**Talking learning robot for toddlers**

**Who it is for**
- Children of one to three, who learn by pressing, turning and listening.
- Parents want a sturdy figure that stands on floor or table and stays interesting with its power off.

**What it must do**
- Offer eight talking activities, each one press away: letters, numbers, music, three basic shapes, a quiz and one free choice.
- Show a lit letter or digit.
- Work under one finger while it stands unheld.
- Give at least eight separate movements to make by hand, besides pressing keys.
- Let each arm swing at least 100° forward and back from hanging, and stay where it is put.

**Size and mass**
- At most 330 mm high, 220 mm wide and 90 mm deep, arms hanging.
- At most 700 g with cells.
- Stand on a 7° slope in any arm position.

**Power**
- 4.5 V from household AA cells (IEC LR6, up to 14.5 × 50.5 mm).
- 0.8 W while talking; 12 hours of play from one set.

**Safety**
- 90 N pull on projecting parts (EN 71-1), 67 N across the limbs (ASTM F963).
- 90 N push on any key.
- A fall of 850 mm, from a table.
- Nothing that can come loose may fit the 31.7 mm small-parts cylinder.
- Cells reached only with a tool.

**Making it**
- 100,000 a year.
- We are a plastics moulder with our own toolroom and a hand assembly line.
- Our toolroom is quick with moulds that open in one straight line. Side actions are slow, so each needs a strong reason.
- Assemblers work with screwdrivers. Keep to three kinds of screw at most.

## Design

**What a toddler does to it**

Three load cases lead. A child hangs on a hand (90 N), wrenches an arm sideways (67 N at the claw), or leans on a key (90 N). Against that stands a light toy that must not fall over when a key is pressed. So the limbs need strength and the keys need a very soft touch.

**Eight keys, a picture and the cells in 90 mm**

4.5 V means three AA cells in series. Side by side they take 44 mm of a torso 117 wide. Stacked two deep they would add about 14 mm to a body already 81 deep, and break the limit. Cells in the boots would lower the centre of mass, but three don't divide evenly between two legs, and leads would have to pass through both. They go behind the chest, under one door.

One circuit board, its face 14 mm in front of the body's middle plane, serves both keys and display. The display is 5 × 7 lights at 5 mm pitch, a common grid for letters and digits. A black baffle carries the light forward to a film and a smoked lens. The loudspeaker, 36 across, would compete with cells and keys in the torso, so it sits in the back of the head behind a grille.

**One seam through ears, shoulders and legs**

A separate head would need a neck joint and more tools. Instead, head and torso are one body, split into front and rear shells. The seam runs through the axes of ears and shoulders, the antenna and the leg necks. Each seat is then half in one shell and half in the other, and needs no side action. The legs are fixed: a flanged neck, 24 × 22, is trapped in a ribbed plate at the seam.

**Arms that yield before they break**

An arm of 40 g with its weight 60 mm out needs 0.04 × 9.81 × 0.06 = 0.024 N m to hold it. Friction alone would do, but it fades with wear. At the shoulder an acetal pawl drops into a 12-notch wheel and should click at about 0.1 N m. The wheel's 13 mm hub turns in the seam, and its wider rim, behind a flat 3.2 thick, keeps the arm in.

Inside the shoulder ball a second hinge adds 60°, held by a squeezed rubber washer that should slip near 0.25 N m. The shoulder therefore gives way first. The shoulder turns from −113° to 53°, and 53 + 60 makes 113° the other way.

The hinge's tongue is highly stressed. A 67 N sideways pull acts 74 mm beyond its disc, on a section 17 × 4.4: 67 × 74 / 55 = 90 MPa. That is too much for ABS. Glass-filled nylon bears some 170 MPa dry but 110 moist, less at notches: moist tongues must be tested, and thickened if they crack.

**Things to spin that can't come off**

Each forearm carries three toothed wheels. Three that all mesh would lock, so the top one drives the other two. Those stand 24.0 apart with tips 23.2 across, which leaves 0.8 between them. A wheel would fit the small-parts cylinder, so its hub passes through the wall and ends in a screw and a 7 mm washer behind a 5.8 hole.

The ears click on the same moulded wheel as the shoulders, with a softer pawl. The claws turn on a mushroom stem trapped between the forearm halves, with an O-ring for drag.

**Keys softer than the toy's balance**

The heels reach 28.8 mm behind the middle plane, close to which the weight lies. On the highest key, 173.5 mm up, the toy tips at 5.6 × 28.8 / 173.5 = 0.93 N. Small tact switches commonly ask 1 N or more, so they lose. A silicone sheet with eight domes, webs 0.35 thick, is meant to snap at 0.6 N. Carbon pills close the pads 1.1 mm into a 1.5 mm stroke.

The dome can't carry a leaning child. Two feet on every key meet the board at the end of the stroke, on the lower keys at about 90 / 8.4 = 11 MPa. Ten screws hold the board round the keys.

**Supply and wires**

The supply passes a guard against reversed cells, a resettable fuse and a transistor that the slide switch turns on. Six leads join the board to cells, speaker and antenna lamp. None enters a limb. The lamp has a three-pole plug, which can't go on the speaker's socket. The leads of cells and speaker have slack, so the shells can lie 80 mm apart while they are plugged in.

**What moulding asks of the shape**

At 100,000 a year the plastic pieces are injection moulded, mostly in ABS with 2 mm walls and 0.6° of draft. Polycarbonate serves the visor, antenna, ear rings, display lens and lit keys. The antenna earns a side action, for the seat of its lamp. The mat is pressed in silicone, and film, friction washer and foam pad are die cut.

Repeats save tools. One wheel mould runs in six colours, four click wheels share another, and both shoulder balls are the same halves, one turned round. The forearms don't share: I keep the lower screw in front on both arms, so they are handed and need four tools instead of two.

**Closing it and opening it again**

Eyes are glued into the front shell and the visor snaps over them. With the shell face down, the display parts, keys, slider and board drop in from behind. Ears, antenna, legs and finished arms are laid in their seats and the leads plugged in. The rear shell closes with ten screws, and the same ten open it for repair.

One 2.6 × 8 screw serves 48 places. A washer-head screw holds each shoulder, and a captive machine screw holds the door.

**Check against the brief**

- **Size:** met. 300 high, 199 wide, about 81 deep, within 330 × 220 × 90.
- **Mass:** met by estimate at 575 g, limit 700. Ribs and screws may bring it to 620 g; to be weighed.
- **Activities and display:** met, with eight keys and 35 lights.
- **Hand movements:** met, ten for the eight asked: two shoulders, two arm hinges, two wrists, two ears and two sets of wheels. The three wheels on an arm turn together, so they count once.
- **Arm swing:** met, 113° each way against 100°. Holding the pose is to be tested.
- **Slope:** to be tested. With both arms straight back the weight moves 80 × 60 / 575 = 8.3 mm rearward and about as much up, to an estimated 154: atan(20.5 / 154) = 7.6°. Weight 1.6 mm behind the middle plane cuts that to 7.0°, so its place must be worked out, and the heels lengthened if need be.
- **One-finger keys:** to be tested. With the arms back, the highest key tips the toy near 0.7 N, close to the dome's 0.6 N. If it tips, the webs must be thinner.
- **Supply voltage:** met, 3 × 1.5 = 4.5 V. The largest cells fit the bay: 2 × 14.8 + 14.5 = 44.1 of 44.6 wide, 50.5 of 55.2 long.
- **Twelve hours:** to be tested. Nonstop talking needs 0.8 × 12 = 9.6 Wh, more than I expect from three alkaline cells at that rate. It depends on pauses in play, which the buyer must put a figure on; without them the draw must fall. That talking keeps to 0.8 W isn't shown until the speaker's share is worked out.
- **Pull and sideways load:** to be tested. The weak spots are the moist tongue and the shoulder screw. I estimate up to 760 N in the screw under the sideways load, against about 1,090 N to strip its thread.
- **Key push:** to be tested. I expect the board to bend about 0.25 mm.
- **Fall and loose parts:** to be tested, gears and ears first.
- **Cells behind a tool:** met, by the door's screw.
- **Volume and tooling:** tooling met, with moulded parts and a seam that spares the shells side actions; the antenna has the one exception. Volume is open: the line's hours for 5.1 million screws a year have to be worked out.
- **Screws:** met, three kinds of three allowed. Driving 51 of them by hand is the price of a toy that opens. The claws are welded by ultrasound instead; the buyer must say whether the line has a welder.

design.py (build123d, millimetres) builds the pieces and their assembly, and ends with product, the parts list, where each made piece names the folder of its shop programs. Its other words: bodies: what moves as one, the first standing still; joins: how the copies of a body hold; joints: a tree, each at 0 in the pose drawn; stops: copies that meet at the end of a range; couples: gears, screws, belts and cables; cables: drawn only; order: each copy with the way it comes from, and how far; show: about six seconds of the product at work; bends: pressed aside as the other moves; yearly: how many are made in a year; spec: the ratings, loads, sizes and flows of such a product. Part 1 of 3:

FILE: design.py
import math
from functools import cache

from build123d import *


FRONT, REAR = -1, 1  # sides of the seam, along y
LEFT, RIGHT = 1, -1  # the robot's own, along x
UP = (Align.CENTER, Align.CENTER, Align.MIN)
DOWN = (Align.CENTER, Align.CENTER, Align.MAX)
HOME = Location()

# All mouldings
WALL = 2
RIB = 1.4
DRAFT = 0.6
PLAY = 0.25  # a side, between pieces that move
LIP, LIMB_LIP = 2, 1.4  # height of the step in a seam
LIP_PLAY = 0.1
REACH = 45  # bosses and ribs are drawn this far, then trimmed inside the wall

# Thread-forming screw 2.6 x 8 and its boss
SCREW_D, SCREW_L, SCREW_HEAD, SCREW_HEAD_H, SCREW_POINT = 2.6, 8, 4.9, 2.15, (0.5, 2.1)
PILOT, CLEAR, BOSS, WELL = 2.1, 2.9, 5.4, 5.6

# Head and torso: half outlines (x, z); height of the deepest point; depth there, its loss per mm of height, fullness of face and edge
HEAD = [(0, 287.5), (21, 285.5), (36, 280.5), (45.5, 273), (51, 263), (56, 243.5), (59, 225), (57.5, 214), (50.5, 206.5), (36, 198.5), (19, 190.5), (0, 187)]
TORSO = [(0, 232), (13, 229), (24, 221), (33, 208), (38, 198), (47.5, 177), (53, 156), (56, 132), (58.5, 110), (55.5, 96.5), (47, 87.5), (33, 83), (0, 81.5)]
HEAD_CROWN, TORSO_CROWN = 240, 128
HEAD_DEPTH = {FRONT: (35, 0, 2.8, 2.9), REAR: (35, 0, 3.2, 2.9)}
TORSO_DEPTH = {FRONT: (40, 0.11, 3, 2.3), REAR: (37, 0.08, 3.4, 2.3)}
SHELL_SCREWS = [(34.5, 270.5, -6), (53, 221, LIP), (31, 202, -2), (47, 146, -4), (47, 104, -10)]  # x, z, and the y at which the bosses meet

# Face
VISOR = [(0, 256.5), (8, 258), (16, 261), (26.5, 263), (37, 260), (42.5, 251.5), (44.5, 237.5), (43, 228), (36.5, 223), (23, 222), (0, 222)]
VISOR_RECESS, VISOR_PROUD, VISOR_WALL, VISOR_PLAY = 4, 1.2, 1.6, 0.15
VISOR_TAB = Pos(44.3, 245.8) * Rot(0, 0, 9)  # on the visor's edge, x pointing outward
TAB_W, TAB_T, TAB_BARB, TAB_LEDGE = 6, 1.4, 0.65, -13
EYE_X, EYE_Z, EYE_D, EYE_DOME = 20.3, 240, 15, 14
EYE_SEAT, EYE_TIP = -25, -33
ANTENNA_Z, ANTENNA_R, ANTENNA_FOOT = 293, 7, 11.8
ANTENNA_NECK, ANTENNA_FLANGE = 9.6, (14.2, 12)
LAMP_Z, LAMP_D, LAMP_FLANGE = 284, 5, 5.8

# Ears
EAR, EAR_TILT = (56.3, 243.6), 11
EAR_R, EAR_H, EAR_RIBS, EAR_RIB_H, EAR_RIB_W = 20.3, 6, 12, 1.2, 6.5
EAR_CAP_R, EAR_CAP_H, EAR_STUB = 13.7, 7, 0.5

# Click wheel and pawl of ears and shoulders
SEAT_WALL = 3.2  # the flat behind a shoulder ball, which takes a sideways pull on the arm
HUB_D, HUB_L = 13, SEAT_WALL + 0.55
PEG_D, PEG_FLAT, PEG_L, PEG_SOCKET, PEG_ROOT = 7.4, 2.8, 6.2, 6.4, 0.8
SHOULDER_SCREW_L, SHOULDER_SCREW_PITCH, SHOULDER_SCREW_COLLAR = 10, 1.17, (7, 0.8)  # the washer-head screw that holds an arm in against that pull
WHEEL_R, WHEEL_L, NOTCHES, NOTCH_R, NOTCH_DEPTH = 9.6, 11.6, 12, 1.6, 0.7
PAWLS = {"shoulder": (19, 13.5, 12, 5), "ear": (20, 6.4, 3.2, 3.2)}  # length, and width at foot, root and nose; they click at about 0.1 and 0.025 N m
PAWL_LEVEL, PAWL_T, PAWL_NOSE, PAWL_NOSE_H, PAWL_PRELOAD, PAWL_LEAN = 9.2, 1.6, 1.4, 1, 0.75, 24
PAWL_Y = WHEEL_R - NOTCH_DEPTH - PAWL_PRELOAD + PAWL_NOSE_H
SHOULDER_SWING = (-113, 53)  # between two moulded stops; the arm hinge takes the arm on to 113, and just beyond either end the head backs the stops up
LUG_R, LUG_FLANK, STOP_RIB = 12.2, 0.8, (2.4, 2.1)  # the wheel's lug; how far below the axis it meets the stop ribs; their width and height
LUG_BEVEL = (1.2, 0.5)  # across and deep; in an ear the lug passes where the head's wall curves in

# Chest: keys (x, z, y of the flange's seat, how far the face stands out, radius of the face)
KEY_PITCH, OVAL_Z, SHAPE_Z = 29, 138.3, 117.2
LOW_SEAT, HIGH_SEAT = -26.5, -20
KEYS = {
    "Letters key": (-KEY_PITCH, OVAL_Z, LOW_SEAT, 2.2, 90),
    "Numbers key": (0, OVAL_Z, LOW_SEAT, 2.2, 90),
    "Music key": (KEY_PITCH, OVAL_Z, LOW_SEAT, 2.2, 90),
    "Triangle key": (-KEY_PITCH, SHAPE_Z, LOW_SEAT, 2.2, 90),
    "Square key": (0, SHAPE_Z, LOW_SEAT, 2.2, 90),
    "Circle key": (KEY_PITCH, SHAPE_Z, LOW_SEAT, 2.2, 60),
    "Round key": (-31, 173.5, HIGH_SEAT, 3, 26),
    "Quiz key": (36, 160.3, HIGH_SEAT, 2.2, 60),
}
OVAL, SQUARE, ROUND_KEYS = (21.6, 14.6), 16.8, {"Circle key": 17.4, "Round key": 15.8, "Quiz key": 13.4}
TRIANGLE = [(-11.5, -9), (11.5, -9), (0, 9.5)]
KEY_WALL, KEY_FLANGE, KEY_FLANGE_T, KEY_POST, KEY_EDGE, KEY_TRAVEL = 1.4, 1, 1.5, 3.4, 0.9, 1.5
KEY_FOOT, KEY_SPLINE = (3.2, 1.8), (1.4, 3.5)
PIP_PITCH, PIP_R, PIP_H = 3.4, 1.1, 0.3  # the dots that scatter the light of the shape keys
SLIDER, SLIDER_SLOT, SLIDER_KNOB, SLIDER_PLATE, SLIDER_SEAT, SLIDER_PROUD = (-33, 155.5), (13.4, 6.2), (8.4, 5.7), (15, 8.4), -20.4, 2.2
SLIDER_RAIL, SLIDER_GRIP = 1.5, 3  # the rails on which it runs; how much of the lever's tip it holds

# Display: bottom and top of the border, its half width there, and the radii of its corners
DISPLAY_Z, DISPLAY_HALF, DISPLAY_CORNER = (150.7, 195), (23.6, 16.7), (10, 8)
BORDER_W, BORDER_PROUD = 3, 0.8
BORDER_SEAT, LENS_SEAT, FILM_SEAT, FILM_T = -23, -26, -24.8, 0.2
MATRIX, MATRIX_PITCH, MATRIX_Z, MATRIX_CELL = (5, 7), 5, 172.5, 3.7

# Board and key mat
BOARD_T = 1.6
MAIN_Y = -14  # its front face
MAIN_SCREWS = [(-14, 107), (14, 107), (-44, 117), (44, 117), (-14.5, 145.9), (14.5, 145.9), (41, 151), (28, 173), (-40, 164.5), (-22, 191)]  # every key stands between screws: 90 N on one bends the board 0.25
MAIN_OUTLINE = [(-40, 103.2), (40, 103.2), (47.8, 113), (47.8, 138), (43, 142), (43, 147.5), (44.8, 150), (44.8, 155), (42.5, 166.5), (27, 194.8), (-27, 194.8), (-43.7, 165), (-43.7, 152), (-43, 150), (-43, 142), (-47.8, 138), (-47.8, 113)]
MAT_OUTLINE = [(-39.5, 111.8), (39.5, 111.8), (39.5, 143.6), (32.5, 150), (32.5, 155.2), (41.3, 155.2), (41.3, 165.4), (24, 165.4), (24, 143.6), (-20.6, 143.6), (-20.6, 178.8), (-36.3, 178.8), (-36.3, 168.2), (-27, 168.2), (-27, 161), (-23.2, 160.3), (-23.2, 150.7), (-39.5, 150.7)]
BOARD_HOLE = 2.9
DOME_BASE, DOME_FOOT, DOME_TOP, DOME_RISE, DOME_WEB = 4.9, 4.4, 2.3, 2.1, 0.35  # 50 Shore A; a dome snaps at 0.6 N, and the standing robot bears 0.9 N on its highest key
DOME_H, DOME_PRELOAD, DOME_OVERTRAVEL, MAT_T, MAT_Z = 4.8, 0.3, 0.4, 1, 145
PILL_D, PILL_T, PILL_GAP = 3.5, 0.5, KEY_TRAVEL + DOME_PRELOAD - DOME_OVERTRAVEL
MAT_PEGS, MAT_PEG, MAT_PEG_L, MAT_BARB = [(-37, 127.7), (37, 127.7), (-23.6, 166), (27.5, 160)], 2, 4.4, 0.35
KEY_LAMPS = [(KEYS[name][0] - 4.8, KEYS[name][1] - 4.8) for name in ("Triangle key", "Square key", "Circle key", "Round key")]
PLUGS, PLUG_H = {"cells": (-14.5, 117), "speaker": (17.5, 186), "antenna": (0, 189)}, 5.8
SWITCH, SWITCH_LEVER, SWITCH_STEP = (10.6, 4.4, 4.5), (2, 1.5, 9), 2
SWITCH_PINS, SWITCH_LEGS, SWITCH_HOLES = (-3, -1, 1, 3), (-5.1, 5.1), (0.9, 1.5)

# Back
GRILLE_Z, GRILLE_ARCS, GRILLE_SLOT, GRILLE_HOLE = 214.5, [(3.4, 42), (8, 42), (11.5, 40)], 1.1, 1.8  # radius and angle of each arc
ANCHORS, ANCHOR, ANCHOR_DEPTH = [(0, 249), (-35.5, 129.7), (35.5, 129.7)], (5.6, 10), 4
SPEAKER_D, SPEAKER_H, SPEAKER_RIM, SPEAKER_RIM_H, SPEAKER_TRAY, SPEAKER_FLOOR, SPEAKER_CUP, SPEAKER_VENT = 36, 5.5, 2.4, 0.7, 3, 29, 16, 3
SPEAKER_Y, STRAP_X, STRAP_W, PAD_T, PAD_SQUEEZE = 22.5, 24.5, 10, 3, 1
STRAP_Y = SPEAKER_Y - SPEAKER_H - PAD_T + PAD_SQUEEZE
DOOR, DOOR_Z, DOOR_CORNER, DOOR_PLAY = (47.6, 58.4), 138.5, 1.8, 0.2
DOOR_TAB, DOOR_SCREW_Z, DOOR_SEAT, SCOOP = 13, 175, 27.8, 5
TONGUE_X, TONGUE_W, TONGUE_L, TONGUE_Y = 11, 7, 2.6, (33.2, 34.8)  # the door's lower tabs
CELL_D, CELL_L, CELL_PITCH, CELL_Y = 14.3, 50.3, 14.8, 21.8  # IEC LR6 (AA), 14.5 x 50.5 at most
BAY, BAY_FLOOR, DOOR_RIB_Z = (44.6, 55.2), 14.4, 14
CONTACT_T, CONTACT_W, CONTACT_H, CONTACT_PLAY, CONTACT_LIP = 0.3, 12, 12, 0.2, 1.2
TAG_W, TAG_NECK, TAG_FLAP, TAG_FOLD, TAG_HOLE = 3.6, WALL + 0.1, 4.4, 75, 1.4
SPRING_FOOT, SPRING_TIP, SPRING_WIRE, CONTACT_PIP = 8.5, 5, 0.5, (4.5, 0.7)  # the conical spring stands 8 free
SPRING_FITTED = BAY[1] - CELL_L - 2 * CONTACT_T - CONTACT_PIP[1]
NUT_AF, NUT_H, DOOR_SCREW_D = 5, 2, 2.5  # ISO 4032 M2.5
KEEPER_D, KEEPER_T, NUT_BOSS, NUT_Y = 5.5, 0.5, 8.8, 25.2
NUT_CAP_Y = NUT_Y - NUT_H - 0.2

# Forks that hold the leads next to their solder joints: shell, x, z and the y of the tip
FORKS = {"plus": (REAR, CELL_PITCH, 152, 7.5), "minus": (REAR, -CELL_PITCH, 125, 7.5), "speaker": (REAR, 0, 191.5, 13), "antenna": (FRONT, 0, 265, -6)}
FORK_W, FORK_SLOT = 6, (1.4, 3.6)

# Arms: z runs up the arm from the centre of the ball, x outward
SHOULDER, SHOULDER_TILT, ARM_TILT = (52.2, 183), 24, 19
BALL_R, BALL_FLAT = 20.5, 9.3
BALL_WALL, BALL_FLOOR, BALL_RIBS = 2.4, 3, 6
BALL_SCREW_R, BALL_MEET = 12, -4  # two screws close the ball from its flat side; their bosses meet here
ARM_SWING = 60
LINK_T, LINK_W, LINK_R = 4.4, 17, 17.4
LINK_EYE, LINK_EYE_W, LINK_TAIL, LINK_TAIL_W = 28.5, 20.6, 50.5, 8.8  # in the forearm
PIVOT_D, PIVOT_END = 6, -5.2  # a post of the outer half that stands in a socket of the inner one
FRICTION_D, FRICTION_T, FRICTION_SQUEEZE, THRUST_D = 14, 4, 0.75, 13.6  # 45 Shore A, pressing with 45 N; the hinge slips at about 0.25 N m, so the shoulder always clicks first
FOREARM = [(-80.5, -15.2, 15.2, 15.2, 2), (-77.5, -16.4, 17.6, 18, 2.4), (-71, -16, 18.5, 20.8, 3.5), (-59, -13.5, 16.6, 21.6, 5), (-40, -9.5, 13.4, 17.2, 5), (-14, -4.6, 9.2, 10.5, 3.6)]  # z, inner x, outer x, half depth, fullness
FOREARM_RIBS, WRIST_RIB, WRIST_RIB_T = (-22.5, -LINK_EYE, -48), -70.5, 1.8
FOREARM_SCREWS = [(9, -40), (-11.5, -71.5), (0, -LINK_EYE)]  # y, z; on both arms the upper well lies behind and the lower one in front, so the halves are handed
FOREARM_MEET = -LINK_T / 2 - LIP_PLAY  # the bosses reach into the inner half, so halves of unlike hands don't close
GEAR_FACE = Pos(10, 0, -19) * Rot(0, -9.3, 0)
GEAR_TEETH, GEAR_MODULE, GEAR_TIP, GEAR_BACKLASH, GEAR_T = 9, 2.2, 11.6, 0.45, 5
GEAR_TOP, GEAR_SPREAD, GEAR_DISTANCE = 21, 37, 19.9  # down the face to the top gear; angle and distance to the other two
GEAR_HUB, GEAR_BOSS, GEAR_LIFT, GEAR_BEARING, WASHER = 5.4, 8.6, 0.5, 4.2, (7, 3.2, 0.5)  # ISO 7089 M3 washer
CLAW_Z, CLAW_R, CLAW_NOTCH, CLAW_NOTCH_R, CLAW_MOUTH, CLAW_MOUTH_ANGLE, CLAW_EDGE = -91.5, 17.6, (-7, -3.8), 6.3, 9.5, 42, 1
STEM_D, STEM_HEAD, STEM_COLLAR, STEM_GROOVE = 10, 15.4, 13.6, 2.3
ORING, ORING_SQUEEZE, WRIST_LEAD = 1.5, 0.25, (0.6, 2)  # the greased ring lies in the stem's groove; the rib's flared seat closes round it
DIRECTOR_W, DIRECTOR_H = 0.6, 0.4  # the ridge that melts in the ultrasonic weld of a claw
WRIST_POSE = {LEFT: -3, RIGHT: -58}

# Legs, the left one: z, inner x, outer x, half depth, fullness
BOOT = [(0, 3.5, 58.5, 28.8, 2.1), (3, 2, 60.2, 30, 2.1), (12, 1.4, 60.4, 29.8, 2.1), (30, 2.4, 57.5, 26.5, 2.1), (45, 5, 52.6, 22.4, 2), (58, 8.8, 47.6, 17.6, 2), (69, 14, 42.4, 12.6, 2)]
THIGH = [(45, 20, 36, 15.5, 2.2), (50, 16, 40, 19.4, 2.2), (56, 12, 44, 22.4, 2.2), (63, 8.3, 47.7, 24.2, 2.2), (71, 5, 51, 24.8, 2.2), (79, 3.6, 52.4, 24.4, 2.2), (87, 5.6, 50.4, 21.6, 2.2), (94, 10, 46, 17, 2.2)]
LEG_X, KNEE_Z, HEEL_X, HEEL_Z = 28, 61, 29.8, 8.6
KNEE_MEET, HEEL_MEET = -4, -12  # the y at which the bosses meet
HIP_Z, HIP_NECK, HIP_DEPTH, HIP_LIP, HIP_FLANGE = 93, 24, 11, 4, 2.8  # the thigh's neck, and the flange that runs all round it
HIP_PLATE, HIP_RIB, HIP_GUSSETS = 2.4, 7, (-9, 0, 9)
TOE_R, TOE_CENTRE, TOE_TOP, TOE_ARC, TOE_SEAT = 23, (-14.5, 2.5), 19.5, 22.2, -16
SOLE_R = 19  # the sole runs on under the toe cap


def level(y):
    """The plane at that depth; its x and y are the product's x and z, and it faces the front."""
    return Plane.XZ.offset(-y)


def loop(points):
    return Wire([Edge.make_spline(points, periodic=True, parameters=list(range(len(points) + 1)))])


def contour(half, inset=0, count=48, first=5):
    """Even points round a symmetric outline, moved inward by inset."""
    curve = Edge.make_spline([Vector(x, z) for x, z in half] + [Vector(-x, z) for x, z in half[-2:0:-1]], periodic=True)
    return [curve @ t + (curve % t).cross(Vector(0, 0, 1)) * inset for t in ((first + k) % count / count for k in range(count))]


def pillow(half, crown, side, depth, lean, face, edge, inset, past):
    """Half of a cushion shape: its outline shrinks toward the crown as it rises from the seam, or from past it."""
    rim = contour(half, inset)
    heights = (0, 0.15, 0.3, 0.45, 0.6, 0.72, 0.82, 0.9, 0.95, 0.98, 0.995, 0.9995)
    across, high = 50, 35
    profile = Edge.make_spline([Vector(across * (1 - 0.02 * h) * (1 - h**edge) ** (1 / face), high * h) for h in heights] + [Vector(1.5, high)])
    sections = []
    for k in range(18):
        s, h = (profile @ (k / 17)).X / across, (profile @ (k / 17)).Y / high
        sections.append(loop([Vector(p.X * s, side * (h * (depth - inset + past - lean * (p.Y - crown) * s) - past), crown + (p.Y - crown) * s) for p in rim]))
    return Solid.make_loft(sections)


def row_at(rows, z):
    """The sizes at height z, on a smooth curve through the rows."""
    k = max([0] + [i for i in range(len(rows) - 1) if rows[i][0] <= z])
    a, b, before, after = rows[k], rows[k + 1], rows[max(k - 1, 0)], rows[min(k + 2, len(rows) - 1)]
    h = b[0] - a[0]
    t = (z - a[0]) / h
    return [
        (1 + 2 * t) * (1 - t) ** 2 * a[i] + t * t * (3 - 2 * t) * b[i]
        + h * t * (1 - t) * ((1 - t) * (b[i] - before[i]) / (b[0] - before[0]) - t * (after[i] - a[i]) / (after[0] - a[0]))
        for i in range(1, 5)
    ]


def sleeve(rows, inset=0, seam=None):
    """A limb lofted along z. With a seam at that x, only the outer side takes the rows' fullness. An inset limb runs a little past both ends."""
    low, high, sections = rows[0][0] - abs(inset) / 4, rows[-1][0] + abs(inset) / 4, []
    for k in range(15):
        z = low + (high - low) * (k / 14 + (1 - math.cos(k * math.pi / 14)) / 2) / 2
        here, below, above = row_at(rows, z), row_at(rows, max(z - 2, low)), row_at(rows, min(z + 2, high))
        run = min(z + 2, high) - max(z - 2, low)
        x0, x1, depth = (here[i] + way * inset * math.hypot(1, (above[i] - below[i]) / run) for i, way in enumerate((1, -1, -1)))
        mid, points = (x0 + x1) / 2 if seam is None else seam, []
        for j in range(30):
            c, s = math.cos(math.radians(12 * j + 138)), math.sin(math.radians(12 * j + 138))
            full = here[3] if c > 0 or seam is None else min(here[3], 2.2)
            near, far = 0, 2
            for _ in range(40):
                r = (near + far) / 2
                near, far = (r, far) if abs(r * c) ** min(full, 2.4) + abs(r * s) ** full < 1 else (near, r)
            points.append(Vector(mid + (x1 - mid if c > 0 else mid - x0) * r * c, depth * r * s, z))
        sections.append(loop(points))
    return Solid.make_loft(sections)


def axis_frame(at, tilt, side):
    """z along an axis that rises outward from (x, z) in the seam, x downward; the right side is the left turned round."""
    return Rot(0, 0, 90 - 90 * side) * Pos(at[0], 0, at[1]) * Rot(0, 90 - tilt, 0)


def shoulder_frame(side):
    return axis_frame(SHOULDER, SHOULDER_TILT, side)


def hinge_frame(side):
    return axis_frame(SHOULDER, ARM_TILT, side)


def arm_frame(side):
    return hinge_frame(side) * Rot(0, -90, 0)


def ear_frame(side):
    return axis_frame(EAR, EAR_TILT, side)


def wheel_frames():
    """The four click wheels, z pointing into the body, each with the way along x in which its pawl runs."""
    return [(shoulder_frame(s) * Pos(0, 0, -BALL_FLAT) * Rot(180, 0, 0), 1) for s in (LEFT, RIGHT)] + [(ear_frame(s) * Pos(0, 0, -EAR_STUB) * Rot(180, 0, 0), -1) for s in (LEFT, RIGHT)]


def pawl_frames():
    """At each pawl's screw, on its seat: x toward the wheel, z toward the front."""
    frames = []
    for wheel, way in wheel_frames():
        length = PAWLS["shoulder" if way > 0 else "ear"][0]
        nose, eye = ((wheel * Pos(0, 0, PAWL_LEVEL) * Rot(0, -way * PAWL_LEAN, 0) * Pos(way * run, 0, 0)).position for run in (0, length))
        frames.append(Plane((eye.X, PAWL_Y + PAWL_T, eye.Z), x_dir=nose - eye, z_dir=(0, -1, 0)))
    return frames


def side_flat(frame, at, width):
    """What lies outside a flat on the side of the body, with draft toward front and back."""
    rise = REACH * math.tan(math.radians(DRAFT))
    corners = [(0, at), (REACH, at - rise), (REACH, at + 20), (-REACH, at + 20), (-REACH, at - rise)]
    return Solid.extrude(Face(Wire.make_polygon([(-width / 2, y, z) for y, z in corners])), (width, 0, 0)).moved(frame)


@cache
def head(side, inset=0, past=0):
    return pillow(HEAD, HEAD_CROWN, side, *HEAD_DEPTH[side], inset, past)


@cache
def torso(side, inset=0, past=0):
    return pillow(TORSO, TORSO_CROWN, side, *TORSO_DEPTH[side], inset, past)


@cache
def hull(side, inset=0):
    """Head and torso as one, with the flats for the shoulder balls."""
    past = inset / 2 + (LIP if side == FRONT else 0)
    flats = [side_flat(shoulder_frame(s), -BALL_FLAT - PLAY - inset, 90) for s in (LEFT, RIGHT)]
    return head(side, inset, past).fuse(torso(side, inset, past).cut(*flats))


@cache
def within(side):
    """The room that bosses and ribs may take: to the middle of the wall, and past the seam."""
    return hull(side, WALL / 2).fuse(Solid.make_box(200, 200 + WALL / 2, 320, Plane((-100, -200 if side == REAR else 0, 0))))


def surface(solid, x, z, side):
    """Point and normal where a line along y first meets the solid from that side."""
    return max(solid.find_intersection_points(Axis((x, 0, z), (0, 1, 0))), key=lambda hit: side * hit[0].Y)


def wall_at(x, z, side):
    """The y of a shell's inner face."""
    return surface(hull(side, WALL), x, z, side)[0].Y


def seam_plug(inset, y0, y1):
    """The body's outline at the seam, less inset, from y0 to y1."""
    parts = [Solid.extrude(level(y0) * Face(loop(contour(half, inset))), (0, y1 - y0, 0)) for half in (HEAD, TORSO)]
    return parts[0].fuse(parts[1].cut(*(side_flat(shoulder_frame(s), -BALL_FLAT - PLAY - inset, 90) for s in (LEFT, RIGHT))))


def drafted(sketch, y0, y1, grow=0, draft=DRAFT):
    """The outline, grown by grow, at y0, widening by the draft as it runs to y1."""
    more = abs(y1 - y0) * math.tan(math.radians(draft))
    rim = sketch.face().outer_wire()
    return Solid.make_loft([level(y) * (rim.offset_2d(g) if g else rim) for y, g in ((y0, grow), (y1, grow + more))], ruled=True)


def pin(x, z, d, y0, y1, draft=0):
    """A round plug along y, d across at y0, widening by the draft."""
    base = Plane((x, y0, z), x_dir=(1, 0, 0), z_dir=(0, y1 - y0, 0))
    if draft:
        return Solid.make_cone(d / 2, d / 2 + abs(y1 - y0) * math.tan(math.radians(draft)), abs(y1 - y0), base)
    return Solid.make_cylinder(d / 2, abs(y1 - y0), base)


def pilot(x, z, mouth, floor):
    """A pilot hole with its lead-in."""
    way = math.copysign(1, floor - mouth)
    return [pin(x, z, PILOT + 0.06, mouth - way, floor, -DRAFT), pin(x, z, PILOT - 0.2, mouth + way * 0.6, mouth - way * 0.1, 35)]


def upright_pilot(depth):
    """The same, from the origin along z."""
    return [hole.rotate(Axis.X, 90) for hole in pilot(0, 0, 0, depth)]


def both(places):
    return [(s * x, *rest) for x, *rest in places for s in (LEFT, RIGHT)]


def visor_plug(inset, y0, y1):
    """The visor's outline from y0 to y1, with draft."""
    more = abs(y1 - y0) * math.tan(math.radians(DRAFT))
    return Solid.make_loft([level(y) * loop(contour(VISOR, i, 64, 29)) for y, i in ((y0, inset), (y1, inset - more))], ruled=True)


def key_outline(name):
    with BuildSketch() as outline:
        if name == "Triangle key":
            Polygon(*TRIANGLE, align=None)
            fillet(outline.vertices(), 2.3)
        elif name == "Square key":
            RectangleRounded(SQUARE, SQUARE, 2.3)
        elif KEYS[name][1] == OVAL_Z:
            SlotOverall(*OVAL)
        else:
            Circle(ROUND_KEYS[name] / 2)
    return outline.sketch


def display_outline():
    (low, high), (wide, narrow) = DISPLAY_Z, DISPLAY_HALF
    with BuildSketch() as outline:
        Polygon((-wide, low), (wide, low), (narrow, high), (-narrow, high), align=None)
        fillet(outline.vertices().filter_by_position(Axis.Y, low - 1, low + 1), DISPLAY_CORNER[0])
        fillet(outline.vertices().filter_by_position(Axis.Y, high - 1, high + 1), DISPLAY_CORNER[1])
    return outline.sketch


def patch(x, z, w, h, r=0):
    """A rectangle round (x, z), its corners rounded by r."""
    with BuildSketch() as outline:
        with Locations((x, z)):
            RectangleRounded(w, h, r) if r else Rectangle(w, h)
    return outline.sketch


def door_outline(scoop=0):
    with BuildSketch() as outline:
        with Locations((0, DOOR_Z)):
            Rectangle(*DOOR)
        with Locations((0, DOOR_SCREW_Z - 10 + scoop / 2)):
            SlotCenterToCenter(20 + scoop, DOOR_TAB, rotation=90)
        fillet(outline.vertices().filter_by(lambda v: abs(v.X) > DOOR_TAB), DOOR_CORNER)
    return outline.sketch


def anchor_outline(x, z):
    """A pointed oval."""
    (w, h), bulge = ANCHOR, 0.8
    with BuildSketch() as outline:
        with BuildLine():
            ThreePointArc((x, z - h / 2 - bulge), (x + w / 2, z), (x, z + h / 2 + bulge))
            ThreePointArc((x, z + h / 2 + bulge), (x - w / 2, z), (x, z - h / 2 - bulge))
        make_face()
        fillet(outline.vertices(), 1.4)
    return outline.sketch


def anchor_floor(x, z):
    return surface(hull(REAR), x, z, REAR)[0].Y - ANCHOR_DEPTH


def stop_rib(side, way):
    """On the inside of a shoulder's flat, in front of the click wheel or behind it."""
    (wide, high), rims = STOP_RIB, []
    for y in (WHEEL_R + 0.4, REACH):
        more = (y - LUG_R) * math.tan(math.radians(DRAFT))
        x0, x1, z0, z1 = LUG_FLANK + 0.03 - more, LUG_FLANK + wide + more, -BALL_FLAT - PLAY - SEAT_WALL - high - more, -BALL_FLAT - PLAY - WALL
        rims.append(Wire.make_polygon([(x, way * y, z) for x, z in ((x0, z0), (x1, z0), (x1, z1), (x0, z1))]))
    return Solid.make_loft(rims, ruled=True).moved(shoulder_frame(side))


def seam_fittings(side):
    """What both shells have at the seam: the ribbed hip plate, the flats behind ears and shoulders, the shoulders' stops, and two ribs beside the antenna's flange."""
    seam, plate = LIP + side * LIP_PLAY, HIP_Z + PLAY + HIP_PLATE / 2
    fittings = [drafted(patch(0, plate, 130, HIP_PLATE), seam, side * REACH).cut(*(drafted(patch(s * LEG_X, HIP_Z, HIP_NECK + 2 * LIP_PLAY, 20), side * (HIP_DEPTH + LIP_PLAY), LIP - side) for s in (LEFT, RIGHT)))]
    fittings.append(drafted(patch(0, plate - 8, RIB, 16), seam + side * 0.2, side * REACH))  # ties the plate to the crotch
    half = Solid.make_box(200, REACH, 320, Plane((-100, LIP if side == REAR else LIP - REACH, 0)))
    ribs = [(way * (HIP_NECK / 2 + HIP_LIP + 0.5 + RIB / 2), seam + side * 0.2) for way in (-1, 1)] + [(x, side * (HIP_DEPTH + HIP_LIP + 0.4)) for x in HIP_GUSSETS]
    for s in (LEFT, RIGHT):
        fittings += [drafted(patch(s * (LEG_X + x), plate + (HIP_RIB + HIP_PLATE / 2) / 2, RIB, HIP_RIB + HIP_PLATE / 2), y, side * REACH) for x, y in ribs]
        fittings.append(side_flat(ear_frame(s), -EAR_STUB - HUB_L + 0.3, 2 * WHEEL_R + 8) & half)
        fittings += [side_flat(shoulder_frame(s), -BALL_FLAT - PLAY - SEAT_WALL, 2 * BALL_R - 2) & half, stop_rib(s, s * side)]
        fittings.append(drafted(patch(s * (ANTENNA_FLANGE[0] / 2 + 1.3), HEAD[0][1] - WALL, RIB + 0.2, 6), seam, side * REACH))
    return fittings


def forks(side):
    """Slotted posts, in which the leads are laid."""
    posts = []  # a drop of hot-melt glue holds each lead, and isn't drawn
    for x, z, tip in (fork[1:] for fork in FORKS.values() if fork[0] == side):
        root = BAY_FLOOR - 1 if abs(z - DOOR_Z) < BAY[1] / 2 else side * REACH
        posts.append(drafted(patch(x, z, FORK_W, RIB), tip, root).cut(drafted(patch(x, z, FORK_SLOT[0], 4), tip + side * FORK_SLOT[1], tip - side)))
    return posts


def seam_openings(side, grow=0, past=3):
    """Seats of ears, shoulders and antenna, and the sockets of the thighs. In the front shell they run straight through the lip."""
    seats = [(wheel * Pos(0, 0, -past), HUB_D / 2 + 0.2, past + HUB_L + 2) for wheel, _ in wheel_frames()] + [(Pos(0, 0, HEAD[0][1] - 4), ANTENNA_NECK / 2 + 0.15, past + 3)]
    openings = [leg("thigh", -PLAY - grow).mirror(Plane.YZ), leg("thigh", -PLAY - grow)]
    openings = [socket.split(Plane.XY.offset(HIP_Z - 0.5 + grow), Keep.BOTTOM) for socket in openings]
    for frame, r, length in seats:
        seat = Solid.make_cylinder(r + grow, length).rotate(Axis.Z, 20).moved(frame)
        if side == FRONT and not grow:
            way = math.copysign(1, Plane(frame).y_dir.Y)
            seat = seat.fuse(Solid.make_box(2 * r + 0.1, r + 1, length, Plane((-r - 0.05, 0 if way > 0 else -r - 1, 0))).moved(frame))
        openings.append(seat)
    return openings


def visor_tabs(sketch):
    """The sketch at the left and at the right tab."""
    return [VISOR_TAB * sketch, (VISOR_TAB * sketch).mirror(Plane.YZ)]


def key_bores():
    """Openings of keys, eyes, slider and display: outline, y of its seat and its play."""
    return (
        [(Pos(x, z) * key_outline(name), seat, PLAY) for name, (x, z, seat, *_) in KEYS.items()]
        + [(Pos(s * EYE_X, EYE_Z) * Face(Wire.make_circle(EYE_D / 2)), EYE_SEAT, LIP_PLAY) for s in (LEFT, RIGHT)]
        + [(patch(*SLIDER, *SLIDER_SLOT, 2.8), SLIDER_SEAT, 0), (display_outline(), BORDER_SEAT, LIP_PLAY)]
    )


def visor_pocket(grow=0):
    return visor_plug(-grow, -12, -REACH).cut(head(FRONT, VISOR_RECESS + grow))


@cache
def make_front_shell():
    bosses = both(SHELL_SCREWS) + [(x, z, MAIN_Y) for x, z in MAIN_SCREWS]
    with BuildPart() as fittings:
        add(seam_fittings(FRONT))
        add([pin(x, z, WELL + 2 * RIB + 0.6, y - 0.3, 2 * LIP, DRAFT) for x, z, y in both(SHELL_SCREWS[-1:])], mode=Mode.SUBTRACT)  # the lowest screw wells pass over the hip ribs
        add([pin(x, z, BOSS, y, -REACH, DRAFT) for x, z, y in bosses])
        add([drafted(outline, seat, -REACH, play + RIB) for outline, seat, play in key_bores()])  # collars
        add(forks(FRONT))
        add([drafted(patch(x, z + BOSS / 2, BOSS - 2, 2), BORDER_SEAT - 0.5, -REACH) for x, z in MAIN_SCREWS if 0 < DISPLAY_Z[0] - z < BOSS and abs(x) < DISPLAY_HALF[0]])  # webs to the display's collar
        add([drafted(ledge, TAB_LEDGE, -REACH) for ledge in visor_tabs(patch(-0.9, 0, 7.4, TAB_W + 4, 1))])
        add(visor_plug(-WALL + 0.3, -10, -REACH).cut(head(FRONT, VISOR_RECESS + WALL)))  # floor and rim of the visor's recess
        add(within(FRONT), mode=Mode.INTERSECT)
    with BuildPart() as shell:
        add(hull(FRONT))
        add(hull(FRONT, WALL), mode=Mode.SUBTRACT)
        add(fittings.part)
        add(Solid.make_box(200, 5, 320, Plane((-100, 0, 0))).cut(seam_plug(WALL / 2 + LIP_PLAY / 2, -1, 6)), mode=Mode.SUBTRACT)  # lip
        add(seam_openings(FRONT), mode=Mode.SUBTRACT)
        add(visor_pocket(), mode=Mode.SUBTRACT)
        add([drafted(slot, TAB_LEDGE + 1, -REACH) for slot in visor_tabs(patch(-1.4, 0, 2.8, TAB_W + 0.5))], mode=Mode.SUBTRACT)
        add([drafted(outline, seat + 4, -REACH, play + 0.04, -DRAFT) for outline, seat, play in key_bores()], mode=Mode.SUBTRACT)
        for name in ROUND_KEYS:  # a slot for the spline that keeps a round key from turning
            x, z, seat, *_ = KEYS[name]
            add(drafted(patch(x, z - ROUND_KEYS[name] / 2 - 0.7, KEY_SPLINE[0] + 0.4, 3), seat - KEY_SPLINE[1] - 0.3, seat + 1), mode=Mode.SUBTRACT)
        add([hole for x, z, y in bosses for hole in pilot(x, z, y, min(wall_at(x, z, FRONT), y - SCREW_L + BOARD_T - 0.5))], mode=Mode.SUBTRACT)
    return shell.part


def contact_places():
    """Each contact plate: x of its middle, end of the bay (1 is the top), and how many cells it meets."""
    return [(-CELL_PITCH / 2, 1, 2), (CELL_PITCH / 2, -1, 2), (CELL_PITCH, 1, 1), (-CELL_PITCH, -1, 1)]


def bay_room():
    """The room for three cells, less the ridges that cradle them and the lips that hold the contact plates. A cell's pip reaches past the lips; its flat end doesn't."""
    with BuildPart() as room:
        add(drafted(patch(0, DOOR_Z, *BAY), BAY_FLOOR, REACH))
        add([drafted(patch((k - 1.5) * CELL_PITCH, DOOR_Z, RIB, BAY[1] - 12), BAY_FLOOR + 4.2, BAY_FLOOR - 1) for k in range(4)], mode=Mode.SUBTRACT)
        for x, end, cells in contact_places():
            half, z = (CONTACT_W + (cells - 1) * CELL_PITCH) / 2 + CONTACT_PLAY, DOOR_Z + end * BAY[1] / 2
            for way in (-1, 1):
                post = patch(x + way * (half + 0.75), z - end * (CONTACT_LIP - 1.1) / 2, 1.5, CONTACT_LIP + 0.9)
                lip = patch(x + way * (half + 0.1), z - end * (CONTACT_LIP + CONTACT_T + 0.1) / 2, 2.6, CONTACT_LIP - CONTACT_T - 0.1)
                add([drafted(outline, BAY_FLOOR - 0.5, BAY_FLOOR + CONTACT_H - low, draft=-DRAFT) for outline, low in ((post, 3.2), (lip, 3))], mode=Mode.SUBTRACT)
    return room.part


def door_recess(grow=0):
    return drafted(door_outline(), 20, REACH, DOOR_PLAY - 0.1 + grow).cut(torso(REAR, WALL + 0.08 + grow))


def tab_recess(grow=0):
    """Under the door's screw tab, and the scoop for a finger above it."""
    return drafted(patch(0, DOOR_SCREW_Z + SCOOP / 2 - 1.5, DOOR_TAB + 0.6, DOOR_TAB + SCOOP + 3.6, DOOR_TAB / 2), DOOR_SEAT - grow, REACH, grow)


def tongue_channels():
    """The door's lower tabs hook under the wall here."""
    low = DOOR_Z - DOOR[1] / 2
    return [drafted(patch(s * TONGUE_X, low - 2.2, TONGUE_W + 0.5, 5), TONGUE_Y[1] + 0.1, BAY_FLOOR - WALL - 1) for s in (LEFT, RIGHT)]


def grille_slots():
    with BuildSketch() as slots:
        with Locations((0, GRILLE_Z)):
            Circle(GRILLE_HOLE / 2)
        for r, angle in GRILLE_ARCS:
            for quarter in range(4):
                with BuildLine(mode=Mode.PRIVATE) as arc:
                    CenterArc((0, GRILLE_Z), r, 45 + 90 * quarter - angle / 2, angle)
                SlotArc(arc.line.edge(), GRILLE_SLOT)
    return [Solid.extrude(level(SPEAKER_Y + 1) * face, (0, 20, 0)) for face in slots.faces()]


@cache
def make_rear_shell():
    pawls = [frame.origin for frame in pawl_frames()]
    bosses = [(p.X, p.Z, p.Y) for p in pawls] + [(s * STRAP_X, GRILLE_Z, STRAP_Y) for s in (LEFT, RIGHT)]
    with BuildPart() as fittings:
        add(seam_fittings(REAR))
        add([pin(x, z, BOSS, y, REACH, DRAFT) for x, z, y in bosses])
        for frame in pawl_frames():  # a rib that clocks each pawl
            with BuildSketch(frame.offset(PAWL_T)):
                with Locations((-4.6, 0)):
                    Rectangle(3.4, RIB)
            extrude(amount=-20, taper=-DRAFT)
            with BuildSketch(frame.offset(-0.2)):
                with Locations((-BOSS / 2, 0)):
                    Rectangle(2, RIB - 0.2)
            extrude(amount=-20, taper=-DRAFT)
        ring = pin(0, GRILLE_Z, SPEAKER_D + 3.2, SPEAKER_Y - 2.5, REACH, DRAFT)
        add(ring.cut(pin(0, GRILLE_Z, SPEAKER_D + 0.3, SPEAKER_Y, SPEAKER_Y - 3, 3), pin(0, GRILLE_Z, SPEAKER_D - 2.6, SPEAKER_Y - 1, REACH + 1, -DRAFT)))
        add(drafted(patch(0, DOOR_Z, BAY[0] + 4, BAY[1] + 4, 2.5), BAY_FLOOR - WALL, REACH, draft=3.5))  # battery bay
        add(tab_recess(WALL - 0.2))
        add(pin(0, DOOR_SCREW_Z, NUT_BOSS, NUT_CAP_Y, DOOR_SEAT - 1, 1))
        add(forks(REAR))
        add([drafted(anchor_outline(x, z), anchor_floor(x, z) - RIB, REACH, RIB) for x, z in ANCHORS])
        add(within(REAR), mode=Mode.INTERSECT)
    with BuildPart() as tubes:
        add([pin(x, z, WELL + 2 * RIB, y, REACH, DRAFT) for x, z, y in both(SHELL_SCREWS)])
        add(within(REAR), mode=Mode.INTERSECT)
        add(Solid.make_box(200, LIP + 3.2, 320, Plane((-100, -3, 0))).cut(seam_plug(WALL + 0.3, -4, LIP + 1)), mode=Mode.SUBTRACT)  # room for the lip
    with BuildPart() as shell:
        add(hull(REAR))
        add(hull(REAR, WALL), mode=Mode.SUBTRACT)
        add(fittings.part)
        add(seam_plug(WALL / 2 - LIP_PLAY, -1, LIP + 0.1), mode=Mode.SUBTRACT)  # rebate for the lip
        add(tubes.part)
        add(seam_openings(REAR), mode=Mode.SUBTRACT)
        add([hole for x, z, y in both(SHELL_SCREWS) for hole in (pin(x, z, WELL, y + WALL, REACH, DRAFT), pin(x, z, CLEAR, y - 1, y + WALL + 1))], mode=Mode.SUBTRACT)
        add([hole for x, z, y in bosses for hole in pilot(x, z, y, max(wall_at(x, z, REAR), y + SCREW_L - 1))], mode=Mode.SUBTRACT)
        add(grille_slots(), mode=Mode.SUBTRACT)
        for x, z in ANCHORS:  # pockets for the packaging ties, with a window at each side
            add(drafted(anchor_outline(x, z), anchor_floor(x, z), REACH), mode=Mode.SUBTRACT)
            add([drafted(patch(x + s * 1.75, z, 1.4, 3.6, 0.5), anchor_floor(x, z) + 0.5, anchor_floor(x, z) - 3) for s in (LEFT, RIGHT)], mode=Mode.SUBTRACT)
        add(door_recess(), mode=Mode.SUBTRACT)
        add(tab_recess(), mode=Mode.SUBTRACT)
        add(bay_room(), mode=Mode.SUBTRACT)
        add(tongue_channels(), mode=Mode.SUBTRACT)
        add([drafted(patch(s * TONGUE_X, DOOR_Z - DOOR[1] / 2 + 1.5, TONGUE_W + 0.9, 3), TONGUE_Y[0] - 1, REACH) for s in (LEFT, RIGHT)], mode=Mode.SUBTRACT)
        for x, end, cells in contact_places():  # the tags pass through the floor
            add(drafted(patch(x, DOOR_Z + end * (BAY[1] / 2 - 0.55), TAG_W + 0.8, 1.2), BAY_FLOOR - WALL - 1, BAY_FLOOR + 0.5), mode=Mode.SUBTRACT)
        add([pin(0, DOOR_SCREW_Z, CLEAR, NUT_Y - 1, DOOR_SEAT + 1), pin(0, DOOR_SCREW_Z, KEEPER_D + 0.5, DOOR_SEAT - KEEPER_T - 0.2, DOOR_SEAT + 0.5)], mode=Mode.SUBTRACT)
        with BuildSketch(level(NUT_Y)):  # ISO 4032 M2.5 nut
            with Locations((0, DOOR_SCREW_Z)):
                RegularPolygon(NUT_AF / 2 + LIP_PLAY, 6, major_radius=False)
        extrude(amount=NUT_H + 1, mode=Mode.SUBTRACT)
    return shell.part


@cache
def make_battery_door():
    low = DOOR_Z - DOOR[1] / 2
    with BuildPart() as fittings:
        add([drafted(patch(0, DOOR_Z + way * DOOR_RIB_Z, BAY[0] - 4, 1.1), CELL_Y + CELL_D / 2 + 0.2, REACH) for way in (-1, 1)])  # hold the cells down
        add(pin(0, DOOR_SCREW_Z, WELL + 2 * RIB, DOOR_SEAT, REACH, DRAFT))
        add([drafted(patch(s * TONGUE_X, low + 2.05, TONGUE_W, 3.9), TONGUE_Y[0] + 0.2, REACH) for s in (LEFT, RIGHT)])
        add(torso(REAR, WALL / 2), mode=Mode.INTERSECT)
        add([drafted(patch(s * TONGUE_X, low + (3.4 - TONGUE_L) / 2, TONGUE_W - 0.4, 3.4 + TONGUE_L, 0.8), *TONGUE_Y) for s in (LEFT, RIGHT)])
    with BuildPart() as door:
        add(drafted(door_outline(), 25, REACH, -0.1, -DRAFT))
        add(torso(REAR), mode=Mode.INTERSECT)
        add(torso(REAR, WALL), mode=Mode.SUBTRACT)
        add(fittings.part)
        add([pin(0, DOOR_SCREW_Z, WELL, DOOR_SEAT + WALL, REACH, 1), pin(0, DOOR_SCREW_Z, CLEAR, DOOR_SEAT - 1, DOOR_SEAT + WALL + 1)], mode=Mode.SUBTRACT)
    return door.part


@cache
def make_visor():
    with BuildPart() as visor:
        add(visor_plug(VISOR_PLAY + 0.3, -REACH, -12))
        add(head(FRONT, -VISOR_PROUD), mode=Mode.INTERSECT)
        add(head(FRONT, VISOR_RECESS - 0.05), mode=Mode.SUBTRACT)
        add(visor_plug(VISOR_PLAY + VISOR_WALL + 0.3, -REACH, -10) & head(FRONT, VISOR_WALL - VISOR_PROUD), mode=Mode.SUBTRACT)
        root = surface(head(FRONT, 1.5), VISOR_TAB.position.X - 1, VISOR_TAB.position.Y, FRONT)[0].Y
        for side in (LEFT, RIGHT):  # snap tabs
            at, lean = VISOR_TAB.position, math.radians(VISOR_TAB.orientation.Z)
            with BuildSketch(Plane((side * at.X, 0, at.Y), x_dir=(side * math.cos(lean), 0, math.sin(lean)), z_dir=(-math.sin(lean), 0, side * math.cos(lean)))):
                out, catch = -VISOR_PLAY - 0.27, TAB_LEDGE + 0.05
                Polygon((out - TAB_T, root), (out, root), (out + 0.2, catch), (TAB_BARB, catch), (TAB_BARB, catch + 0.5), (out - 0.1, catch + 3), (out - TAB_T + 0.25, catch + 3), align=None)
            extrude(amount=TAB_W / 2, both=True)
    return visor.part


def dome_ball(plane, r):
    """A sphere that touches the plane from below, with its poles well away."""
    return Solid.make_sphere(r).moved(Location(plane) * Pos(0, 0, -r) * Rot(90, 0, 0) * Rot(0, 0, -90))


def capped(outline, face, dome, post_end=None, flange_to=(-20, 20)):
    """A hollow cap under a domed face, with a flange below z = 0 between two values of x, and a post down to post_end."""
    high = face.origin.Z + 8
    with BuildPart() as room:
        with BuildSketch(Plane.XY.offset(-KEY_FLANGE_T - 0.5)):
            add(outline)
            offset(amount=-KEY_WALL)
        extrude(amount=high, taper=DRAFT)
        add(dome_ball(face.offset(-1.7), dome - 1.7), mode=Mode.INTERSECT)
        if post_end is not None:
            with Locations((0, 0, -KEY_FLANGE_T - 1)):
                Cone(KEY_POST / 2, KEY_POST / 2 + 0.25, high + 1, align=UP, mode=Mode.SUBTRACT)
    with BuildPart() as cap:
        with BuildSketch():
            add(outline)
        extrude(amount=high, taper=DRAFT)
        add(dome_ball(face, dome), mode=Mode.INTERSECT)
        fillet(cap.faces().filter_by(GeomType.SPHERE).edges(), KEY_EDGE)
        with BuildSketch():  # flange
            add(outline)
            offset(amount=KEY_FLANGE)
            with Locations((flange_to[0], 0)):
                Rectangle(flange_to[1] - flange_to[0], 40, align=(Align.MIN, Align.CENTER), mode=Mode.INTERSECT)
            add(outline)
        extrude(amount=-KEY_FLANGE_T)
        add(room.part, mode=Mode.SUBTRACT)
        if post_end is not None:
            with Locations((0, 0, post_end)):
                Cone(KEY_POST / 2 - 0.2, KEY_POST / 2 - 0.1, 0.5 - post_end, align=UP)
    return cap.part


def chest_plane(x, z, seat, proud):
    """The plane parallel to the chest there and proud of it, in the frame of what sits on that seat."""
    point, normal = surface(hull(FRONT), x, z, FRONT)
    return Plane((0, 0, seat - point.Y + proud), x_dir=(-normal.Y, 0, -normal.X), z_dir=(normal.X, normal.Z, -normal.Y))


def key_feet(name):
    """Under the top and the bottom of its rim, from the key's middle."""
    box, (x, _, seat, *_) = key_outline(name).bounding_box(), KEYS[name]
    inward = 0 if seat == LOW_SEAT else -math.copysign(0.7, x)
    return [(inward, box.min.Y + 0.1), (inward, box.max.Y - 0.1)]


def key_pips(name):
    """A square grid of dots, clear of the key's edge."""
    face = key_outline(name).face()
    grid = [Vector((i - 1.5) * PIP_PITCH, (j - 1.5) * PIP_PITCH) for i in range(4) for j in range(4)]
    return [(p.X, p.Y) for p in grid if face.is_inside(p) and face.outer_wire().distance_to(p) > KEY_EDGE + PIP_R]


def key(name):
    x, z, seat, proud, dome = KEYS[name]
    flange_to = (-20, 20) if seat == LOW_SEAT else (-20, 1) if x > 0 else (-1, 20)  # the upper keys lie close to the torso's side
    with BuildPart() as cap:
        add(capped(key_outline(name), chest_plane(x, z, seat, proud), dome, seat - MAIN_Y + DOME_H - DOME_PRELOAD, flange_to))
        with BuildSketch(Plane.XY.offset(-1)):  # two feet meet the board at the end of the stroke
            with Locations(*key_feet(name)):
                SlotOverall(*KEY_FOOT)
        extrude(amount=seat - MAIN_Y + KEY_TRAVEL + 1, taper=DRAFT)
        if z == SHAPE_Z:
            centre = chest_plane(x, z, seat, proud).offset(-dome).origin
            with Locations(*[(u, v, centre.Z + math.sqrt((dome + PIP_H - PIP_R) ** 2 - (u - centre.X) ** 2 - (v - centre.Y) ** 2)) for u, v in key_pips(name)]):
                Sphere(PIP_R, rotation=(90, 0, 0))
        if name in ROUND_KEYS:
            with Locations((0, -ROUND_KEYS[name] / 2, -0.5)):
                Box(KEY_SPLINE[0], 1.8, KEY_SPLINE[1] + 0.5, align=UP)
    return cap.part


def make_letters_key():
    return key("Letters key")


def make_numbers_key():
    return key("Numbers key")


def make_music_key():
    return key("Music key")


def make_triangle_key():
    return key("Triangle key")


def make_square_key():
    return key("Square key")


def make_circle_key():
    return key("Circle key")


def make_round_key():
    return key("Round key")


def make_quiz_key():
    return key("Quiz key")


def make_eye():
    return capped(Face(Wire.make_circle(EYE_D / 2)), Plane.XY.offset(EYE_SEAT - EYE_TIP), EYE_DOME)


def make_slider():
    """It runs on two rails beside the switch, and drives the lever by its tip, 6 below the finger: friction takes a third of the push."""
    seat = SLIDER_SEAT + 0.1
    face, tip = chest_plane(*SLIDER, seat, SLIDER_PROUD), seat - MAIN_Y + SWITCH[2] + SWITCH_LEVER[2]
    with BuildPart() as slider:
        with BuildSketch():
            RectangleRounded(*SLIDER_KNOB, 2.6)
        extrude(amount=face.origin.Z + 6, taper=1)
        add(dome_ball(face, 14), mode=Mode.INTERSECT)
        fillet(slider.faces().filter_by(GeomType.SPHERE).edges(), KEY_EDGE)
        with BuildSketch():  # keeps it behind the slot
            RectangleRounded(*SLIDER_PLATE, 1)
        extrude(amount=-KEY_FLANGE_T)
        with BuildSketch(Plane.XY.offset(-KEY_FLANGE_T)):  # rails
            with GridLocations(1, SWITCH[1] + 2 * PLAY + SLIDER_RAIL, 1, 2):
                RectangleRounded(SLIDER_PLATE[0] - 0.4, SLIDER_RAIL, 0.5)
        extrude(amount=seat - MAIN_Y + KEY_FLANGE_T + 0.15, taper=DRAFT)
        for z, grow in ((-KEY_FLANGE_T, 1.5), (tip - SLIDER_GRIP, 0.44), (tip + 0.4, 0.34)):  # a funnel and a loose socket for the lever
            with BuildSketch(Plane.XY.offset(z)):
                Rectangle(SWITCH_LEVER[0] + grow, SWITCH_LEVER[1] + grow)
        loft(ruled=True, mode=Mode.SUBTRACT)
        Cone(0.8, 0.7, face.origin.Z - 2.5, align=UP, mode=Mode.SUBTRACT)  # cored
    return slider.part


def make_display_border():
    outline = display_outline()
    with BuildPart() as border:
        add(drafted(outline, BORDER_SEAT, -REACH, 0, -DRAFT))
        add(torso(FRONT, -BORDER_PROUD), mode=Mode.INTERSECT)
        add(drafted(outline, BORDER_SEAT, BORDER_SEAT + KEY_FLANGE_T, KEY_FLANGE))
        add(drafted(outline, LENS_SEAT + 1, -REACH, 0.05 - BORDER_W), mode=Mode.SUBTRACT)
        add(drafted(outline, LENS_SEAT, BORDER_SEAT + 3, -1.6), mode=Mode.SUBTRACT)  # rebate for lens, film and baffle
        add(drafted(patch(0, DISPLAY_Z[0] + 1.6, 5.4, 1.2), LENS_SEAT + 0.1, BORDER_SEAT + 3), mode=Mode.SUBTRACT)  # room for what is left of the lens's gate
    return border.part


def make_display_lens():
    outline = display_outline()
    with BuildPart() as lens:
        add(drafted(outline, LENS_SEAT, -REACH, -BORDER_W - 0.02, -DRAFT))
        add(torso(FRONT, 0.3 - BORDER_PROUD), mode=Mode.INTERSECT)
        add(drafted(outline, LENS_SEAT, FILM_SEAT, -1.75))
        add(drafted(outline, LENS_SEAT + 2, -REACH, -BORDER_W - RIB, -DRAFT) & torso(FRONT, 1.2), mode=Mode.SUBTRACT)
    return lens.part


def make_diffuser():
    with BuildPart() as film:
        with BuildSketch():
            add(display_outline())
            offset(amount=-1.85)
        extrude(amount=FILM_T)
    return film.part

def make_baffle():
    depth = MAIN_Y - (FILM_SEAT + FILM_T)
    with BuildPart() as baffle:
        with BuildSketch():
            add(display_outline())
            offset(amount=-1.7)
        extrude(amount=depth, taper=DRAFT)
        with BuildSketch():  # cored from behind round the cells
            add(display_outline())
            offset(amount=-1.7 - RIB)
            with Locations((0, MATRIX_Z)):
                Rectangle(MATRIX[0] * MATRIX_PITCH + RIB, 60, mode=Mode.SUBTRACT)
            with Locations((0, MATRIX_Z + 27.5)):
                Rectangle(60, 30, mode=Mode.SUBTRACT)
        extrude(amount=depth - RIB, taper=DRAFT, mode=Mode.SUBTRACT)
        with BuildSketch():
            with Locations((0, MATRIX_Z)):
                with GridLocations(MATRIX_PITCH, MATRIX_PITCH, *MATRIX):
                    Rectangle(MATRIX_CELL + 0.15, MATRIX_CELL + 0.15)
        extrude(amount=depth, taper=DRAFT, mode=Mode.SUBTRACT)
    return baffle.part


def make_key_mat():
    """Silicone domes on one sheet. Each is moulded onto a carbon pill, which meets its pad before the end of the stroke."""
    domes, slope = [key[:2] for key in KEYS.values()], math.atan2(DOME_RISE, DOME_FOOT - DOME_TOP)
    knee, foot = MAT_T + DOME_RISE - DOME_WEB / math.cos(slope), DOME_FOOT - DOME_WEB / math.sin(slope)
    with BuildPart() as peg:  # pulled through the board
        with BuildSketch(Plane.XZ):
            neck, catch = MAT_PEG / 2 - 0.03, -BOARD_T - 0.05
            Polygon((0, -MAT_PEG_L), (0.6, -MAT_PEG_L), (MAT_PEG / 2 + MAT_BARB, catch - 0.5), (MAT_PEG / 2 + MAT_BARB, catch), (neck, catch), (neck, 0.5), (0, 0.5), align=None)
        revolve(axis=Axis.Z)
    with BuildPart() as dome:
        with BuildSketch(Plane.XZ):
            Polygon((0, PILL_GAP + PILL_T), (PILL_D / 2, PILL_GAP + PILL_T), (PILL_D / 2 + 0.1, knee), (DOME_TOP, knee), (foot, MAT_T), (foot + 0.1, 0), (DOME_BASE, 0), (DOME_BASE, MAT_T),
                    (DOME_FOOT, MAT_T), (DOME_TOP, MAT_T + DOME_RISE), (DOME_TOP - 0.1, DOME_H), (0, DOME_H), align=None)
        revolve(axis=Axis.Z)
    with BuildPart() as mat:
        with BuildSketch(Plane(Pos(0, -MAT_Z))) as sheet:
            Polygon(*MAT_OUTLINE, align=None)
            fillet(sheet.vertices(), 1)
            with Locations(*domes):
                Circle(DOME_BASE - 0.3, mode=Mode.SUBTRACT)
            with Locations(*MAIN_SCREWS):
                Circle(BOSS / 2 + 1.4, mode=Mode.SUBTRACT)
            with Locations(*[(KEYS[name][0] + x, KEYS[name][1] + y + math.copysign(1.4, y)) for name in KEYS for x, y in key_feet(name)]):
                RectangleRounded(KEY_FOOT[0] + 1, 5.4, 0.8, mode=Mode.SUBTRACT)
            with Locations(*KEY_LAMPS):
                Circle(1.7, mode=Mode.SUBTRACT)
        extrude(amount=MAT_T)
        with Locations((0, -MAT_Z)):
            with Locations(*domes):
                add(dome.part)
                Box(3 * KEY_PITCH, 1.2, 0.6, align=(Align.MIN, Align.CENTER, Align.CENTER), mode=Mode.SUBTRACT)  # lets the air out to the edge
            with Locations(*MAT_PEGS):
                add(peg.part)
    return mat.part


def make_carbon_pill():
    with BuildPart() as pill:
        Cylinder(PILL_D / 2, PILL_T, align=UP)
    return pill.part


def make_main_board():
    with BuildPart() as board:
        with BuildSketch() as outline:
            Polygon(*MAIN_OUTLINE, align=None)
            fillet(outline.vertices(), 1)
            with Locations(*MAIN_SCREWS):
                Circle(BOARD_HOLE / 2, mode=Mode.SUBTRACT)
            with Locations(*MAT_PEGS):
                Circle(MAT_PEG / 2, mode=Mode.SUBTRACT)
            for places, d in zip((SWITCH_PINS, SWITCH_LEGS), SWITCH_HOLES):
                with Locations(*[(SLIDER[0] + x, SLIDER[1]) for x in places]):
                    Circle(d / 2, mode=Mode.SUBTRACT)
        extrude(amount=BOARD_T)
    return board.part


def make_speaker_strap():
    foot = SPEAKER_Y - SPEAKER_RIM_H - 0.5 - PLAY - STRAP_Y
    with BuildPart() as strap:
        with BuildSketch():
            SlotCenterToCenter(2 * STRAP_X, STRAP_W)
            with GridLocations(2 * STRAP_X, 1, 2, 1):
                Circle(CLEAR / 2, mode=Mode.SUBTRACT)
        extrude(amount=WALL)
        with BuildSketch():  # two feet catch the speaker's rim in a fall
            with GridLocations(SPEAKER_D - 2.8, 1, 2, 1):
                Rectangle(1.6, STRAP_W - 3)
        extrude(amount=-foot, taper=1)
    return strap.part


def make_speaker_pad():
    with BuildPart() as pad:
        Cylinder(STRAP_W / 2, PAD_T, align=UP)
    return pad.part


def flap_plane():
    """The back of a contact's tag, from the end of its bend on."""
    return Plane(Pos(0, -TAG_NECK, 2 * CONTACT_T) * Rot(-TAG_FOLD, 0, 0) * Pos(0, 0, -2 * CONTACT_T))


def contact(*poles):
    """A bought plate at the end of the bay, with a pip for a cell's plus (1) and a crimped conical spring for its minus (-1); y runs from the floor toward the door.
    Its tag is folded over behind the floor, and on a single plate it takes the lead."""
    with BuildPart() as plate:
        with BuildSketch() as outline:
            Rectangle(CONTACT_W + (len(poles) - 1) * CELL_PITCH, CONTACT_H, align=(Align.CENTER, Align.MIN))
            fillet(outline.vertices(), 1)
            Rectangle(TAG_W, TAG_NECK, align=(Align.CENTER, Align.MAX))
        extrude(amount=CONTACT_T)
        revolve(plate.faces().sort_by(Axis.Y)[0], Axis((0, -TAG_NECK, 2 * CONTACT_T), (-1, 0, 0)), TAG_FOLD)
        with BuildSketch(flap_plane()) as flap:
            Rectangle(TAG_W, TAG_FLAP, align=(Align.CENTER, Align.MAX))
            fillet(flap.vertices().group_by(Axis.Y)[0], 1)
            if len(poles) == 1:
                with Locations((0, TAG_W / 2 - TAG_FLAP)):
                    Circle(TAG_HOLE / 2, mode=Mode.SUBTRACT)
        extrude(amount=CONTACT_T)
        for k, pole in enumerate(poles):
            foot, tip, high, wall = (CONTACT_PIP[0] + 1, *CONTACT_PIP, CONTACT_T) if pole > 0 else (SPRING_FOOT, SPRING_TIP, SPRING_FITTED, SPRING_WIRE)
            with Locations(((k - (len(poles) - 1) / 2) * CELL_PITCH, CELL_Y - BAY_FLOOR, CONTACT_T)):
                Cone(foot / 2, tip / 2, high, align=UP)
                Cone(foot / 2 - wall, tip / 2 - wall, high - CONTACT_T * (pole > 0), align=UP, mode=Mode.SUBTRACT)
    return plate.part


def make_top_bridge_contact():
    return contact(-1, 1)


def make_bottom_bridge_contact():
    return contact(1, -1)


def make_plus_contact():
    return contact(1)


def make_minus_contact():
    return contact(-1)


def make_antenna():
    top, bottom = HEAD[0][1] + 0.1 - ANTENNA_Z, HEAD[0][1] - WALL - 0.6 - ANTENNA_Z
    lamp = LAMP_Z - ANTENNA_Z
    with BuildPart() as antenna:
        with BuildSketch(Plane.XZ):
            with BuildLine():
                crown = CenterArc((0, 0), ANTENNA_R, 0, 90)
                TangentArc((ANTENNA_R, 0), (ANTENNA_FOOT / 2, top), tangent=(0, -1))
                Polyline((ANTENNA_FOOT / 2, top), (ANTENNA_NECK / 2, top), (ANTENNA_NECK / 2, bottom), (ANTENNA_NECK, bottom - 0.3), (ANTENNA_NECK, bottom - WALL + 0.2), (LAMP_FLANGE / 2 + 0.3, bottom - WALL),
                         (LAMP_FLANGE / 2 + 0.05, bottom - WALL + 0.4), (LAMP_FLANGE / 2 + 0.05, lamp + 1), (LAMP_D / 2 + 0.25, lamp + 1), (LAMP_D / 2 + 0.12, 0.5))  # seat of a 5 mm lamp
                tip = CenterArc((0, 0.5), LAMP_D / 2 + 0.12, 0, 90)
                Line(tip @ 1, crown @ 1)
            make_face()
        revolve(axis=Axis.Z)
        with BuildSketch(Plane.XY.offset(bottom + 0.5)):  # the flange lies between two ribs, so the lamp's leads can't be twisted off
            Circle(ANTENNA_NECK + 1)
            RectangleRounded(*ANTENNA_FLANGE, 1.2, mode=Mode.SUBTRACT)
        extrude(amount=-WALL - 1, mode=Mode.SUBTRACT)
    return antenna.part


def peg_outline(grow=0):
    """The D that keys a click wheel to its shoulder or ear."""
    with BuildSketch() as outline:
        Circle(PEG_D / 2 + grow, align=None)
        with Locations((PEG_FLAT + grow, 0)):
            Rectangle(PEG_D, 2 * PEG_D, align=(Align.MIN, Align.CENTER), mode=Mode.SUBTRACT)
    return outline.sketch
